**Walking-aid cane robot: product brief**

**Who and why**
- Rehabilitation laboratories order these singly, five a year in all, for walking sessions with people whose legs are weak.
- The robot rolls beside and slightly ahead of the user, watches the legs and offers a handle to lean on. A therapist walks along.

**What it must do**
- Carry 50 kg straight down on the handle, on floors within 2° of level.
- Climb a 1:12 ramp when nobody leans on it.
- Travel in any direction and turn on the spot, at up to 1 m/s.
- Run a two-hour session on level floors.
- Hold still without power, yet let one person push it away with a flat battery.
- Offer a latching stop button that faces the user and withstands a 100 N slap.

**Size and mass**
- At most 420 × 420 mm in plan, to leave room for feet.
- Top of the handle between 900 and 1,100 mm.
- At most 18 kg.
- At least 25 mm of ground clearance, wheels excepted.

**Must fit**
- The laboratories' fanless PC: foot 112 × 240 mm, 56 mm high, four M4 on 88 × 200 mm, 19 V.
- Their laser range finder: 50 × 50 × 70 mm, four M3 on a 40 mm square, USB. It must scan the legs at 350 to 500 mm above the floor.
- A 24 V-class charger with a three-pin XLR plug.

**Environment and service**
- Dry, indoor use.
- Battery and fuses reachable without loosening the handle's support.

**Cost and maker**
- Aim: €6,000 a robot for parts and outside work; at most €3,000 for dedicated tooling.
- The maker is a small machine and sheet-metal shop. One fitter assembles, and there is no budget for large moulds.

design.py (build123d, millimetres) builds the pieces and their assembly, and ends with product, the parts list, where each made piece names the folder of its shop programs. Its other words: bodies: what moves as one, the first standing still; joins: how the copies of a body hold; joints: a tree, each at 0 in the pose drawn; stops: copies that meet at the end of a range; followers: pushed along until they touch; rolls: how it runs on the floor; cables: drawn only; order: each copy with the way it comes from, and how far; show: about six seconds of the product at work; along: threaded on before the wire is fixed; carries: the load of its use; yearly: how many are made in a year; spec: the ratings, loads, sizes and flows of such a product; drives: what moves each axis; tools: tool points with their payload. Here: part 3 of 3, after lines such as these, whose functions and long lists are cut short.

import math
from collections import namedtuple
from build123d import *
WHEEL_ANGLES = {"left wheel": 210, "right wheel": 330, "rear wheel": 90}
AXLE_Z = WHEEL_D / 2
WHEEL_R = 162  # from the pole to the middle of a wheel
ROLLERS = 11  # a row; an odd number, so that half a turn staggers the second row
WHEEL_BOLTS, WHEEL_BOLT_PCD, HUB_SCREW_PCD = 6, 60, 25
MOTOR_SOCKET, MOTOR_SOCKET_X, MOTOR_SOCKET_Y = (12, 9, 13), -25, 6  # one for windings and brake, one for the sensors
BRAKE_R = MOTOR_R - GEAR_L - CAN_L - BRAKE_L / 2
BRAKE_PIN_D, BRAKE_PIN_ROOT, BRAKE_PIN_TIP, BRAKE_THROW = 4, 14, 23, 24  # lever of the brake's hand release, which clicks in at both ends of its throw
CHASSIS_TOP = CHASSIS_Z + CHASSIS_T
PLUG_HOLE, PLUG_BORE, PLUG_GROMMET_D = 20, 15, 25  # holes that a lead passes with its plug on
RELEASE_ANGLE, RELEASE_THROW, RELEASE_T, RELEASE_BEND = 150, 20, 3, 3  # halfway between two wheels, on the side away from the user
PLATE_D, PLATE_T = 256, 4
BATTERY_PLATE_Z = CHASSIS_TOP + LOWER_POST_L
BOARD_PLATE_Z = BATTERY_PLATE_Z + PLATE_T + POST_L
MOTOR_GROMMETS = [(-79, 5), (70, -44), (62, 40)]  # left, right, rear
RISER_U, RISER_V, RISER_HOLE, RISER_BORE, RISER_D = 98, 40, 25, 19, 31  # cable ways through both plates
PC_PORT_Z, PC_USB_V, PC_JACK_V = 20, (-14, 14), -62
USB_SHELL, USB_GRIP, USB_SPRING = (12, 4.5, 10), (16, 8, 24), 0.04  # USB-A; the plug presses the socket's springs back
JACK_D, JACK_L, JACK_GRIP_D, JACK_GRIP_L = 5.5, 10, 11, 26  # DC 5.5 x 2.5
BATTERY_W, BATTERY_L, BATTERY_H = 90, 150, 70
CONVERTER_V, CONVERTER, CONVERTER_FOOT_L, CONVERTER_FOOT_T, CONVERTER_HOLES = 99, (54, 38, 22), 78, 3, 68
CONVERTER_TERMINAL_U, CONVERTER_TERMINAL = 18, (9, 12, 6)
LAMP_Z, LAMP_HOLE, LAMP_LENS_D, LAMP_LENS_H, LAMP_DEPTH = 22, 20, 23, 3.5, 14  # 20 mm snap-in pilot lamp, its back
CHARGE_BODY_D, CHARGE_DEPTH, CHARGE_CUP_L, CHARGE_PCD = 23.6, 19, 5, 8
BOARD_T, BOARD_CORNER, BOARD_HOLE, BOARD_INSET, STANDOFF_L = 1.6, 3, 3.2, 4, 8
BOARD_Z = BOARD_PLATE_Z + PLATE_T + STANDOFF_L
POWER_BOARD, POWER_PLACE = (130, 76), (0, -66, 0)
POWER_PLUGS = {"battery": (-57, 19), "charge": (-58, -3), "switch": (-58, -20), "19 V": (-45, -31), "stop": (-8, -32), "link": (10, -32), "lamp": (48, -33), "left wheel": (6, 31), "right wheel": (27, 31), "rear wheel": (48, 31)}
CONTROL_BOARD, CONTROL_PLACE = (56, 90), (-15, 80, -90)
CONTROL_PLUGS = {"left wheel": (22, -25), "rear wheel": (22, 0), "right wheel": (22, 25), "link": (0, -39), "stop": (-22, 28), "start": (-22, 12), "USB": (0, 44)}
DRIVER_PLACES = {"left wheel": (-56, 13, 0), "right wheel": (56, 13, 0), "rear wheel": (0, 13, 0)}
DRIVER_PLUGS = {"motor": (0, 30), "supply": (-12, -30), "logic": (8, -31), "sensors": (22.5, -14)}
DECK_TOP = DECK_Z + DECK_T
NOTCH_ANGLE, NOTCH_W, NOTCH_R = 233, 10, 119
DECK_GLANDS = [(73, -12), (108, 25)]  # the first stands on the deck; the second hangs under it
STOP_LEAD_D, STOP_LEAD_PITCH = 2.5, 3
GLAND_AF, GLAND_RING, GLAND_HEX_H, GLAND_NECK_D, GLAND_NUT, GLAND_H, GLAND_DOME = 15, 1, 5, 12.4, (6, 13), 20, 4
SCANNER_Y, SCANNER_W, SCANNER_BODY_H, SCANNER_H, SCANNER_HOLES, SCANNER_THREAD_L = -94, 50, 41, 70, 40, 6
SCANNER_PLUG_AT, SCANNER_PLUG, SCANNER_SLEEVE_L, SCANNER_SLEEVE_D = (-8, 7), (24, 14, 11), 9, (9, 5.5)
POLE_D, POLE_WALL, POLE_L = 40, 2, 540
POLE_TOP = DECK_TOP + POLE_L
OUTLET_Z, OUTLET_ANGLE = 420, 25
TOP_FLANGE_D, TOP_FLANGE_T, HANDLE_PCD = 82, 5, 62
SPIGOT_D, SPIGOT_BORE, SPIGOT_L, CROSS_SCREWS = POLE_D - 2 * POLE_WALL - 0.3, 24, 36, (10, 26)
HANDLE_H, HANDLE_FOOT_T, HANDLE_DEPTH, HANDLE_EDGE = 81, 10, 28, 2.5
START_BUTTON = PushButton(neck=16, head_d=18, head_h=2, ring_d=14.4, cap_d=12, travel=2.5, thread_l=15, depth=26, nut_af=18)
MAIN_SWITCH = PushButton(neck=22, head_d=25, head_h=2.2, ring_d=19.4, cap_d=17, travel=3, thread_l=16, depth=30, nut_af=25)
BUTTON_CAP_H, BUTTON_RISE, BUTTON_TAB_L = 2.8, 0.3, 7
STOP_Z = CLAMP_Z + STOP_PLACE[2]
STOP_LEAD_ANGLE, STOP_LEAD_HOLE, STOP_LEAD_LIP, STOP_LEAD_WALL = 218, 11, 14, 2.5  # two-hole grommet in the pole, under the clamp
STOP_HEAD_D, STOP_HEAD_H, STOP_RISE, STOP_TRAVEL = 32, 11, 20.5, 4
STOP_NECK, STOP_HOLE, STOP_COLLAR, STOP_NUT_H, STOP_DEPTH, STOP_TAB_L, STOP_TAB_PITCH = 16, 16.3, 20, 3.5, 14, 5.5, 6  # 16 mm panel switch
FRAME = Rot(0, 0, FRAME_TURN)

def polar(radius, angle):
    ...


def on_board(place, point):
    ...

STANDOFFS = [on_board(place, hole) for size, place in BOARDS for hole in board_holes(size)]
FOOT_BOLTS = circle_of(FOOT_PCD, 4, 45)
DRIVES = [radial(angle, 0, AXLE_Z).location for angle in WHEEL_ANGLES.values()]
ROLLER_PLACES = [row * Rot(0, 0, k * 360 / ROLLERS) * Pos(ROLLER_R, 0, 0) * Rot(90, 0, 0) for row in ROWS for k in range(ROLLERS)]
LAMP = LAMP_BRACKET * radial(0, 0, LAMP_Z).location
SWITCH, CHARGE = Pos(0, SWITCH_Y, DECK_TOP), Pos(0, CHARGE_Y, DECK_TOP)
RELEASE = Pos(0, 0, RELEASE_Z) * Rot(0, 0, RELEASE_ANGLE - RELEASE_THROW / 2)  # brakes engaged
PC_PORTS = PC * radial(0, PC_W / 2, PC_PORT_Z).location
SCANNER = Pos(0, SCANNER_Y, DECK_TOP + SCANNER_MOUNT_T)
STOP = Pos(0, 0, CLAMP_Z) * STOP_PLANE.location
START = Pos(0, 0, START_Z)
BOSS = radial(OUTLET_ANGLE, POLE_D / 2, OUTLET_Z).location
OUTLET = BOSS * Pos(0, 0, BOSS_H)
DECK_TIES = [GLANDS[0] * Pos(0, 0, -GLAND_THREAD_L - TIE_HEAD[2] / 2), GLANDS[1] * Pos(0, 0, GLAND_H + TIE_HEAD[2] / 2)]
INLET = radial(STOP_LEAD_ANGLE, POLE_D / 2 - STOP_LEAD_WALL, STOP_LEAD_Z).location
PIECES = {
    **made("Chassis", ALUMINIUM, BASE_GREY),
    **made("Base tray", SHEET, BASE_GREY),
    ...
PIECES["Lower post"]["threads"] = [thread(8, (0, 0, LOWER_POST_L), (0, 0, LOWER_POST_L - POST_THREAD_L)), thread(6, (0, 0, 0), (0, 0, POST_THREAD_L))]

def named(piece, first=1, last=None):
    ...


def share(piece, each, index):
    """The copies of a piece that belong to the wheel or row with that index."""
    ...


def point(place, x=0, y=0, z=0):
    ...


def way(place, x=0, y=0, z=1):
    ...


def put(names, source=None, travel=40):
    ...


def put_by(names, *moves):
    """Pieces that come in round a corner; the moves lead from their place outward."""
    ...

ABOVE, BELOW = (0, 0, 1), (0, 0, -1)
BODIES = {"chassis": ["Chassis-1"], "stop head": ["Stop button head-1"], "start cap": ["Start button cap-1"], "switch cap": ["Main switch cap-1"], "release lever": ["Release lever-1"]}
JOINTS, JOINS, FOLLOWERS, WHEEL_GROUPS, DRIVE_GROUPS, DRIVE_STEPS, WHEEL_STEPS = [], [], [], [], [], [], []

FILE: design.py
for w, (wheel, drive) in enumerate(zip(WHEEL_ANGLES, DRIVES)):
    one = lambda piece: share(piece, 1, w)
    outward, inward = way(drive), way(drive, z=-1)
    inner_rings, outer_rings, discs = share("Bearing inner ring", 2, w), share("Bearing outer ring", 2, w), share("Roller disc", 4, w)
    hubs, hub_screws = share("Coupling hub", 2, w), share("Coupling screw", 2, w)
    BODIES[wheel] = [*one("Wheel hub"), *one("Wheel shaft"), *one("Motor shaft"), *one("Coupling disc"), *one("Inner spacer"), *one("Shaft circlip"), *one("Row spacer"), *inner_rings, *discs, *hubs, *hub_screws,
                     *share("Hub screw", WHEEL_BOLTS, w), *share("Wheel bolt", WHEEL_BOLTS, w), *share("Roller pin", 2 * ROLLERS, w)]
    JOINTS.append({"name": wheel, "type": "hinge", "on": "chassis", "moves": wheel, "at": point(drive, z=WHEEL_R), "axis": outward})
    release = f"{wheel} release"
    BODIES[release] = one("Brake lever")
    JOINTS.append({"name": release, "type": "hinge", "on": "chassis", "moves": release, "at": point(drive, z=BRAKE_R), "axis": inward, "range": [0, BRAKE_THROW], "holds_by": [*one("Brake lever"), *one("Brake")]})
    FOLLOWERS.append({"joint": release, "between": [*one("Brake lever"), "Release lever-1"], "pushed": True})
    JOINS += [[ring, *one("Wheel shaft"), "press"] for ring in inner_rings]  # k6 seat, drawn at its nominal size
    JOINS += [[*one("Shaft circlip"), *one("Wheel shaft"), "snap"], [*one("Bore circlip"), *one("Bearing cup"), "snap"]]
    JOINS += [[hubs[0], *one("Motor shaft"), "clamp"], [hubs[1], *one("Wheel shaft"), "clamp"]]

    # The wheel is stacked on its hub, outer row first
    stack = [put(one("Wheel hub"))]
    for row, (upper, lower) in ((2 * w + 1, discs[2:]), (2 * w, discs[:2])):
        numbers = range(row * ROLLERS + 1, (row + 1) * ROLLERS + 1)
        for n in numbers:
            place, roller = ROLLER_PLACES[n - 1], f"roller {n}"
            BODIES[roller] = [f"Roller tyre-{n}", f"Roller bush-{n}"]
            JOINS.append([*BODIES[roller], "overmould"])
            JOINTS.append({"name": roller, "type": "hinge", "on": wheel, "moves": roller, "at": point(place), "axis": way(place)})
            WHEEL_GROUPS.append({"group": roller, "steps": [put([f"Roller bush-{n}"]), put([f"Roller tyre-{n}"], way(place), 25), put([f"Roller pin-{n}"], way(place), 30)]})  # the tyre is moulded onto its bush, not pushed on
        stack += [put([lower], inward), *[put([f"@roller {n}"], inward, 30) for n in numbers], put([upper], inward)]
        stack += [put(one("Row spacer"), inward)] if row % 2 else [put(share("Wheel bolt", WHEEL_BOLTS, w), inward, 45)]
    WHEEL_GROUPS.append({"group": wheel, "steps": stack})

    DRIVE_GROUPS += [
        {"group": f"{wheel} bearings", "steps": [
            put(one("Bearing cup")), put([outer_rings[1], inner_rings[1]], inward, 50), put(one("Outer spacer"), inward), put(one("Inner spacer"), inward), put([outer_rings[0], inner_rings[0]], inward),
            put(one("Bore circlip"), inward, 25), put(one("Wheel shaft"), outward, 50), put(one("Shaft circlip"), inward, 25),
            put(hubs[1:], inward, 25), put(hub_screws[1:], way(drive, -1, 0, 0), 40)]},
        {"group": f"{wheel} motor", "steps": [
            put([*one("Gearhead"), *one("Motor"), *one("Brake"), *one("Brake lever"), *one("Encoder"), *one("Motor shaft")]), put(hubs[:1], outward, 20), put(hub_screws[:1], ABOVE, 20)]},
        {"group": f"{wheel} drive", "steps": [
            put(one("Motor bracket")), put([f"@{wheel} motor"], inward, 50), put(share("Motor screw", 4, w), outward, 30), put(one("Coupling disc"), outward, 20),
            put([f"@{wheel} bearings"], outward, 25), put(share("Cup screw", 4, w), outward, 50)]}]
    DRIVE_STEPS += [put([f"@{wheel} drive"], BELOW, 70), put(share("Bracket screw", 4, w), BELOW, 60)]
    WHEEL_STEPS += [put([f"@{wheel}"], outward, 50), put(share("Hub screw", WHEEL_BOLTS, w), outward, 15)]

JOINTS += [
    # The stop button latches inside and is let go by a twist of its head; only the stroke is a joint
    {"name": "stop", "type": "slide", "on": "chassis", "moves": "stop head", "at": point(STOP, z=STOP_RISE), "axis": way(STOP, z=-1), "range": [0, STOP_TRAVEL], "holds_by": ["Stop button head-1", "Stop button body-1"]},
    {"name": "start", "type": "slide", "on": "chassis", "moves": "start cap", "at": point(START, z=START_BUTTON.head_h), "axis": list(BELOW), "range": [0, START_BUTTON.travel], "holds_by": ["Start button cap-1", "Start button body-1"]},
    {"name": "main switch", "type": "slide", "on": "chassis", "moves": "switch cap", "at": point(SWITCH, z=MAIN_SWITCH.head_h), "axis": list(BELOW), "range": [0, MAIN_SWITCH.travel], "holds_by": ["Main switch cap-1", "Main switch body-1"]},
    # A shoe pushes the paddle 58 mm sideways with about 5 N. The brakes' cams hold it at either end, and need no current.
    {"name": "freewheel", "type": "hinge", "on": "chassis", "moves": "release lever", "at": point(RELEASE), "axis": list(ABOVE), "range": [0, RELEASE_THROW]}]

JOINS += [
    ["Pole-1", "Foot flange-1", "weld"], ["Outlet boss-1", "Pole-1", "weld"],  # TIG fillets, like those of the gussets
    *[[gusset, other, "weld"] for gusset in named("Gusset", 1, 4) for other in ("Pole-1", "Foot flange-1")],
    *[[insert, f"{piece}-1", "press"] for piece, count in (("Handle", 4), ("Shell", 3)) for insert in named(f"{piece} insert", 1, count)],  # knurled, and melted in with a hot tip
    *[[plug, "PC case-1", "press"] for plug in (*named("USB plug", 1, 2), "Supply plug-1")],  # held by the sockets' contact springs
    ["Button clamp-1", "Pole-1", "clamp"], ["Pole grommet-1", "Pole-1", "snap"], ["Pilot lamp-1", "Lamp bracket-1", "snap"], ["Charge socket cap-1", "Charge socket-1", "press"],
    ["Rating plate-1", "Deck-1", "glue"], ["Battery pad-1", "Battery strap-1", "glue"]]

# Screws in the drives and wheels, and the posts' threads, go in with medium thread locker, which isn't listed as a join
# The leads are made up and tested beforehand: every hole passes a lead's smaller plug, the cable ways are open to the rim, and the grommets are split.
# Only the stop leads go through their glands with bare crimp contacts, which then click into the plugs' housings.
# The buttons' leads are dropped down the pole while its foot is still open, and the boards are plugged from the side before the shell goes on.
# For service the shell lifts off over the cane: that opens the fuses and the battery's plug, and the battery slides out to the rear on its tray.
ORDER = [
    *WHEEL_GROUPS, *DRIVE_GROUPS,
    {"group": "strap", "steps": [put(["Battery strap-1"]), put(["Battery pad-1"], BELOW, 80)]},
    {"group": "battery", "steps": [put(["Battery tray-1"]), put(["Battery-1"], ABOVE, 20), put(["@strap"], ABOVE, 80)]},
    {"group": "shell", "steps": [put(["Shell-1"]), put(named("Shell insert", 1, 3), BELOW, 20)]},
    {"group": "stop", "steps": [
        put(["Button clamp-1"]), put(["Stop button body-1", "Stop button head-1"], way(STOP), 25), put(["Stop button nut-1"], way(STOP, z=-1), 45)]},
    {"group": "handle", "steps": [
        put(["Handle-1"]), put(named("Handle insert", 1, 4), BELOW, 15), put(["Start button body-1", "Start button cap-1"], ABOVE, 36), put(["Start button nut-1"], BELOW, 35),
        put(["Top flange-1"], BELOW, 35), put(named("Handle screw", 1, 4), BELOW, 50)]},
    {"group": "pole", "steps": [put(["Foot flange-1"]), put(["Pole-1"], ABOVE, 20), put(["Outlet boss-1"], way(BOSS), 10), *[put([gusset], way(FRAME * Rot(0, 0, 90 * k), 1, 0, 1), 20) for k, gusset in enumerate(named("Gusset", 1, 4))]]},
    {"group": "cane", "steps": [
        put(["@pole"]), put(["Pole grommet-1"], way(INLET), 15), put(["@stop"], ABOVE, 260), put(["Clamp screw-1"], (1, 0, 0), 30), put(["Clamp nut-1"], (-1, 0, 0), 15),
        {"put": ["Pole lead tie-1"], "in_place": "tied"}, put(["@handle"], ABOVE, 45), put(named("Cross screw", 1, 2), (0, 1, 0), 15)]},
    {"group": "deck", "steps": [
        put(["Deck-1"]), put(["Grommet-4", "Deck gland-1"], ABOVE, 15), put(["Deck gland-2"], BELOW, 15), put(["Rating plate-1"], ABOVE, 10),
        put(["Main switch body-1", "Main switch cap-1"], ABOVE, 40), put(["Main switch nut-1"], BELOW, 35),
        put(["Charge socket-1"], ABOVE, 30), put(named("Socket screw", 1, 2), ABOVE, 15), put(["Charge socket cap-1"], ABOVE, 10), put(["@cane"], ABOVE, 20),
        *[put_by([bolt], (0, 0, 30), point(FRAME, 3 * u, 3 * v)) for bolt, (u, v) in zip(named("Foot bolt", 1, 4), FOOT_BOLTS)], put(named("Foot nut", 1, 4), BELOW, 15),
        put(["Pole outlet-1"], way(OUTLET), 15), {"put": named("Deck lead tie", 1, 2), "in_place": "tied"},
        put(["Scanner mount-1"], ABOVE, 10), put(["Scanner-1", "Scanner window-1", "Scanner plug-1"], ABOVE, 20), put(named("Scanner screw", 1, 4), BELOW, 20)]},
    put(["Chassis-1"]), put(named("Post screw", 1, 4), BELOW, 25), put(named("Lower post", 1, 4), ABOVE, 20),
    put(["Release lever-1"], BELOW, 50), put(named("Release bush", 1, 2), BELOW, 10), put(named("Release screw", 1, 2), BELOW, 15),
    *DRIVE_STEPS, put(named("Grommet", 1, 3), ABOVE, 15), put(["Base tray-1"], BELOW, 60), put(named("Tray screw", 1, 6), BELOW, 15),
    put(["Lamp bracket-1"], ABOVE, 20), put(named("Lamp screw", 1, 2), ABOVE, 15), put(["Pilot lamp-1"], way(LAMP), 20),
    put(["PC case-1", "PC panel-1"], ABOVE, 100), put(named("PC screw", 1, 4), ABOVE, 15),
    *WHEEL_STEPS,
    put(["Battery plate-1"], ABOVE, 20), put(named("Post", 1, 4), ABOVE, 25), put(["PC converter-1"], ABOVE, 100), put(named("Converter screw", 1, 2), ABOVE, 30),
    put(["Board plate-1"], ABOVE, 20), put(named("Post", 5, 8), ABOVE, 25), put(named("Standoff", 1, len(STANDOFFS)), ABOVE, 15),
    put(["Power board-1", "Control board-1", *named("Driver board", 1, 3)], ABOVE, 90), put(named("Board screw", 1, len(STANDOFFS)), ABOVE, 15),
    put(["@deck"], ABOVE, 30), put(named("Deck bolt", 1, 4), ABOVE, 25),
    put_by(named("USB plug", 1, 2), point(FRAME, 15), (0, 0, 40), point(FRAME, 150)), put_by(["Supply plug-1"], point(FRAME, 15), (0, 0, 40), point(FRAME, 150)),
    put(["@battery"], way(FRAME, 0, 1, 0), 220), *[put_by(share("Strap screw", 2, k), (0, 0, 15), point(FRAME, side * 130)) for k, side in enumerate((-1, 1))],
    put(named("Riser grommet", 1, 8), ABOVE, 15),
    put(["@shell"], ABOVE, 830), put(named("Shell screw", 1, 3), BELOW, 15)]


def lead(d, colour, *corners):
    """A cable from corner to corner, bent round each at over three diameters."""
    corners = [Vector(*corner) for corner in corners]
    ways = [(b - a).normalized() for a, b in zip(corners, corners[1:])]
    through = [(corners[0], ways[0])]
    for corner, before, after in zip(corners[1:], ways, ways[1:]):
        reach = max(3.05 * d * math.tan(math.radians(before.get_angle(after)) / 2), 2)
        through += [(corner - before * reach, before), (corner + after * reach, after)]
    through.append((corners[-1], ways[-1]))
    return {"d": d, "finish": f"{colour} rubber", "through": [["chassis", [round(c, 2) for c in at], [round(c, 3) for c in along]] for at, along in through]}


def uv(u, v, z):
    return point(FRAME, u, v, z)


def plug(place, at, height):
    """Down onto a board's plug from that height."""
    return [uv(*on_board(place, at), height), uv(*on_board(place, at), BOARD_Z + BOARD_T)]


def power(name, height):
    return plug(POWER_PLACE, POWER_PLUGS[name], height)


def control(name, height):
    return plug(CONTROL_PLACE, CONTROL_PLUGS[name], height)


def driver(wheel, name, height):
    return plug(DRIVER_PLACES[wheel], DRIVER_PLUGS[name], height)


def riser(i, j, du, dv, *heights):
    """Straight through one of the four cable ways, off its middle by du and dv."""
    return [uv(i * (RISER_U + du), j * (RISER_V + dv), z) for z in heights]


def terminal(i):
    """Down onto one of the PC converter's terminals."""
    return [uv(i * CONVERTER_TERMINAL_U, -CONVERTER_V, z) for z in (MID_LEVEL, BATTERY_PLATE_Z + PLATE_T + CONVERTER[2] + CONVERTER_TERMINAL[2])]


def motor_lead(w, side, quarter, offset, height):
    """From the upper or lower socket of a motor, up through the chassis and a cable way."""
    y = side * MOTOR_SOCKET_Y
    socket, corner, (u, v) = point(DRIVES[w], MOTOR_SOCKET_X, y, BRAKE_R), point(DRIVES[w], MOTOR_SOCKET_X - 21, y, BRAKE_R), MOTOR_GROMMETS[w]
    below = Vector(uv(u, v, AXLE_Z + y))
    below -= (below - Vector(corner)).normalized() * side * PLUG_BORE / 5  # the two leads rise side by side
    return [socket, corner, below, (below.X, below.Y, CHASSIS_TOP + 30), *riser(*quarter, *offset, LOW_LEVEL, height)]


def wheel_leads(w, wheel):
    quarter, motor_at, sensors_at, levels = WHEEL_LEADS[wheel]
    motor, sensors, supply, logic = (LEVELS[k] for k in levels)
    return [lead(5, "black", *motor_lead(w, -1, quarter, motor_at, motor), *driver(wheel, "motor", motor)),
            lead(4, "grey", *motor_lead(w, 1, quarter, sensors_at, sensors), *driver(wheel, "sensors", sensors)),
            lead(4, "red", *power(wheel, supply)[::-1], *driver(wheel, "supply", supply)),
            lead(3, "grey", *control(wheel, logic)[::-1], *driver(wheel, "logic", logic))]


def deck_lead(place, depth, height):
    """From the terminals under the deck down to that height."""
    return [point(place, z=-depth), (*point(place)[:2], height)]


def stop_lead(side):
    """From a pair of the button's tabs, down the pole and out at its foot."""
    off = STOP_LEAD_PITCH / 2 * side
    return [*[point(STOP, STOP_TAB_PITCH / 2 * side, 0, -z) for z in (STOP_DEPTH, 2 * STOP_DEPTH)], point(INLET, off, 0, STOP_LEAD_WALL + 6.5), point(INLET, off, 0, -12),
            point(BOSS, -off, 0, -POLE_D / 2 - 3), point(OUTLET, -off, 0, GLAND_H + 8)]


LOW_LEVEL, MID_LEVEL, LEVELS = BATTERY_PLATE_Z - 12, BOARD_PLATE_Z - 36, [BOARD_Z + 30 + 6 * k for k in range(6)]
SCANNER_NOTCH = polar(NOTCH_R, NOTCH_ANGLE)
SCANNER_LEAD = point(SCANNER, -SCANNER_W / 2 - SCANNER_PLUG[0] - SCANNER_SLEEVE_L, *SCANNER_PLUG_AT)
START_LANE = polar(POLE_D / 4, (OUTLET_ANGLE + STOP_LEAD_ANGLE) / 2)  # beside the stop leads
# For each wheel: its cable way, the places of motor and sensor leads in it, and the levels of its motor, sensor, supply and logic leads
WHEEL_LEADS = {"left wheel": ((-1, 1), (2, 4), (-2, -3), (0, 1, 1, 2)), "right wheel": ((1, -1), (0, 0), (-6, 0), (1, 0, 0, 3)), "rear wheel": ((1, 1), (0, 2), (-5, -3), (2, 0, 2, 1))}

# Rails
#   battery, 24 V (21 to 29.4), 20 A fuse, 18.7 A peak: XT60 -> power board
#   motors, 24 V: 30 A relay -> a 7.5 A fuse and a 10 A plug for each driver board -> its brake coil (0.2 A) and its motor (4 A rated, held to 5.5 A by shunts in the windings' leads)
#     the bus is precharged through 47 ohms, and a chopper holds it under 31.5 V when the battery takes no braking energy
#   auxiliary, 24 V, 5 A fuse: main switch -> its own ring, PC converter, the 5 V regulator, and by a 0.25 A fuse the relay's coil and the stop loop
#   19 V, 3 A: PC converter -> PC; its USB gives the scanner 5 V, 0.5 A
#   5 V, 1 A: power board -> pilot lamp, control board with its tilt sensor, and the start button's ring; each driver board makes its own, for its Hall sensors and encoder
#   charger, 29.4 V, 3 A: socket -> diode -> 5 A fuse -> battery, which has its own protection board; the socket's third pin keeps the relay off
# Signals
#   each motor: a five-core lead (windings, brake) and an eight-core lead (Hall sensors, encoder, switch of the brake's hand release) to its driver board
#   each driver board: a five-core lead to the control board (enable, serial line, fault)
#   power board: a seven-core lead to the control board (5 V, battery and bus voltage, relay, charger)
#   stop button, stop category 1: one contact to the control board, which slows the base in 0.6 s at most, and whose gates shut bridges and brakes after 0.6 to 1.1 s;
#     the other to the power board's timer, which drops the relay after 1.1 to 2 s, so that the battery feeds drivers and brake coils until the base stands
#   start button: to the control board; its ring blinks, and the buzzer sounds, when the battery runs low or the pole tilts
#   scanner and control board: USB to the PC
CABLES = [
    *[cable for w, wheel in enumerate(WHEEL_ANGLES) for cable in wheel_leads(w, wheel)],
    lead(3.5, "grey", *power("link", LEVELS[3])[::-1], *control("link", LEVELS[3])),
    lead(6, "red", uv(-BATTERY_W / 2, -RISER_V, MID_LEVEL + 8), *riser(-1, -1, -4, -2, MID_LEVEL + 8, LEVELS[1]), *power("battery", LEVELS[1])),
    lead(4, "red", *deck_lead(SWITCH, MAIN_SWITCH.depth + BUTTON_TAB_L, LEVELS[0]), uv(-42, -5, LEVELS[0]), uv(-50, -68, LEVELS[0]), *power("switch", LEVELS[0])),
    lead(4, "red", *deck_lead(CHARGE, CHARGE_DEPTH + CHARGE_CUP_L, LEVELS[2]), uv(-52, 50, LEVELS[2]), *power("charge", LEVELS[2])),
    lead(2.5, "black", point(LAMP, z=-LAMP_DEPTH), point(LAMP, z=-2 * LAMP_DEPTH), *riser(-1, -1, 2, -5, LOW_LEVEL, LEVELS[2]), uv(-66, -78, LEVELS[2]), uv(20, -78, LEVELS[2]), *power("lamp", LEVELS[2])),
    lead(3.5, "red", *power("19 V", LEVELS[3])[::-1], *riser(-1, -1, 3, 5.5, LEVELS[3], MID_LEVEL), *terminal(-1)),
    lead(4, "black", *terminal(1)[::-1], *riser(1, -1, 1, 6, MID_LEVEL, LOW_LEVEL), point(PC_PORTS, PC_JACK_V, 0, JACK_GRIP_L + 20), point(PC_PORTS, PC_JACK_V, 0, JACK_GRIP_L)),
    lead(4, "black", SCANNER_LEAD, (*SCANNER_NOTCH, SCANNER_LEAD[2] + 2), (*SCANNER_NOTCH, LEVELS[5]), *riser(1, -1, 5, -4, LEVELS[5], LOW_LEVEL),
         point(PC_PORTS, PC_USB_V[0], 0, USB_GRIP[2] + 22), point(PC_PORTS, PC_USB_V[0], 0, USB_GRIP[2])),
    lead(4, "black", *[uv(*on_board(CONTROL_PLACE, (0, CONTROL_PLUGS["USB"][1] + y)), z) for y, z in ((0, BOARD_Z + 6), (28, BOARD_Z + 6), (28, LEVELS[4]))], *riser(1, 1, 5, -4, LEVELS[4], LOW_LEVEL),
         point(PC_PORTS, PC_USB_V[1], 0, USB_GRIP[2] + 22), point(PC_PORTS, PC_USB_V[1], 0, USB_GRIP[2])),
    lead(STOP_LEAD_D, "black", *stop_lead(1), (*DECK_GLANDS[0], DECK_TOP + GLAND_H + 8), point(DECK_TIES[0]), (*DECK_GLANDS[0], LEVELS[4]), *power("stop", LEVELS[4])),
    lead(STOP_LEAD_D, "black", *stop_lead(-1), (90, 52, DECK_TOP + 18), (*DECK_GLANDS[1], DECK_TOP + 10), point(DECK_TIES[1]), (*DECK_GLANDS[1], LEVELS[2]), uv(45, 68, LEVELS[2]), *control("stop", LEVELS[2])),
    lead(3.5, "black", point(START, z=-START_BUTTON.depth - BUTTON_TAB_L), (0, 0, POLE_TOP - 2 * SPIGOT_L), (*START_LANE, STOP_Z + 40), (*START_LANE, OUTLET_Z - 10), (0, 0, DECK_TOP + 12), (0, 0, LEVELS[5]),
         *control("start", LEVELS[5]))]

# The base is narrow, and no aid against a fall: it tips about a line 75 mm from the pole, and 11 N sideways at the grip lifts a wheel when nobody leans on it.
PAYLOAD_KG = 50  # a user who leans straight down on the handle
HEADING = 60  # the robot draws ahead of the user and toward the healthy side

product = {
    "name": "Walking-aid cane robot on an omni-wheel base",
    "yearly": 5,
    "pieces": PIECES,
    "bodies": BODIES,
    "joins": JOINS,
    "joints": JOINTS,
    # With 3% rolling drag a wheel needs 1.75 N m to climb 2 degrees loaded, and 0.7 N m for a 1:12 ramp unloaded. Should the user lean on it there, it needs 2.25 N m to stand; its brake holds 0.2 x 25 = 5 N m.
    # The peak is 5.5 A x 0.8 N m/A.
    "drives": [{"joint": wheel, "by": [f"Gearhead-{n}", f"Motor shaft-{n}"], "rated": 3.2, "peak": 4.4, "speed": 1080, "brake": True} for n, wheel in enumerate(WHEEL_ANGLES, 1)],
    "rolls": {"along": [*polar(1, HEADING), 0], "wheels": [[wheel, *share("Roller tyre", 2 * ROLLERS, w)] for w, wheel in enumerate(WHEEL_ANGLES)]},
    "followers": FOLLOWERS,
    "stops": [{"joint": "freewheel", "at": end, "between": ["Release lever-1", "Release bush-2"]} for end in (0, RELEASE_THROW)],
    "cables": CABLES,
    "order": ORDER,
    "tools": [{"on": "Handle-1", "at": [0, 0, POLE_TOP + TOP_FLANGE_T + HANDLE_H], "payload_kg": PAYLOAD_KG}],
    "carries": [{"on": ["Handle-1"], "newtons": round(9.8 * PAYLOAD_KG)}],
    "show": [{"move": {"main switch": MAIN_SWITCH.travel}, "seconds": 0.3}, {"move": {"start": START_BUTTON.travel}, "seconds": 0.2}, {"move": {"start": 0}, "seconds": 0.2},
             {"move": {"roll": 450}, "seconds": 1.5}, {"move": {"roll": 900}, "seconds": 1.5}, {"move": {"roll": 0}, "seconds": 2.2},
             {"move": {"stop": STOP_TRAVEL}, "seconds": 0.3}, {"move": {"freewheel": RELEASE_THROW}, "seconds": 0.5}],
    "spec": {"grams": 15000, "size": [375, None, 996], "volts": 24, "watts": 330},
}
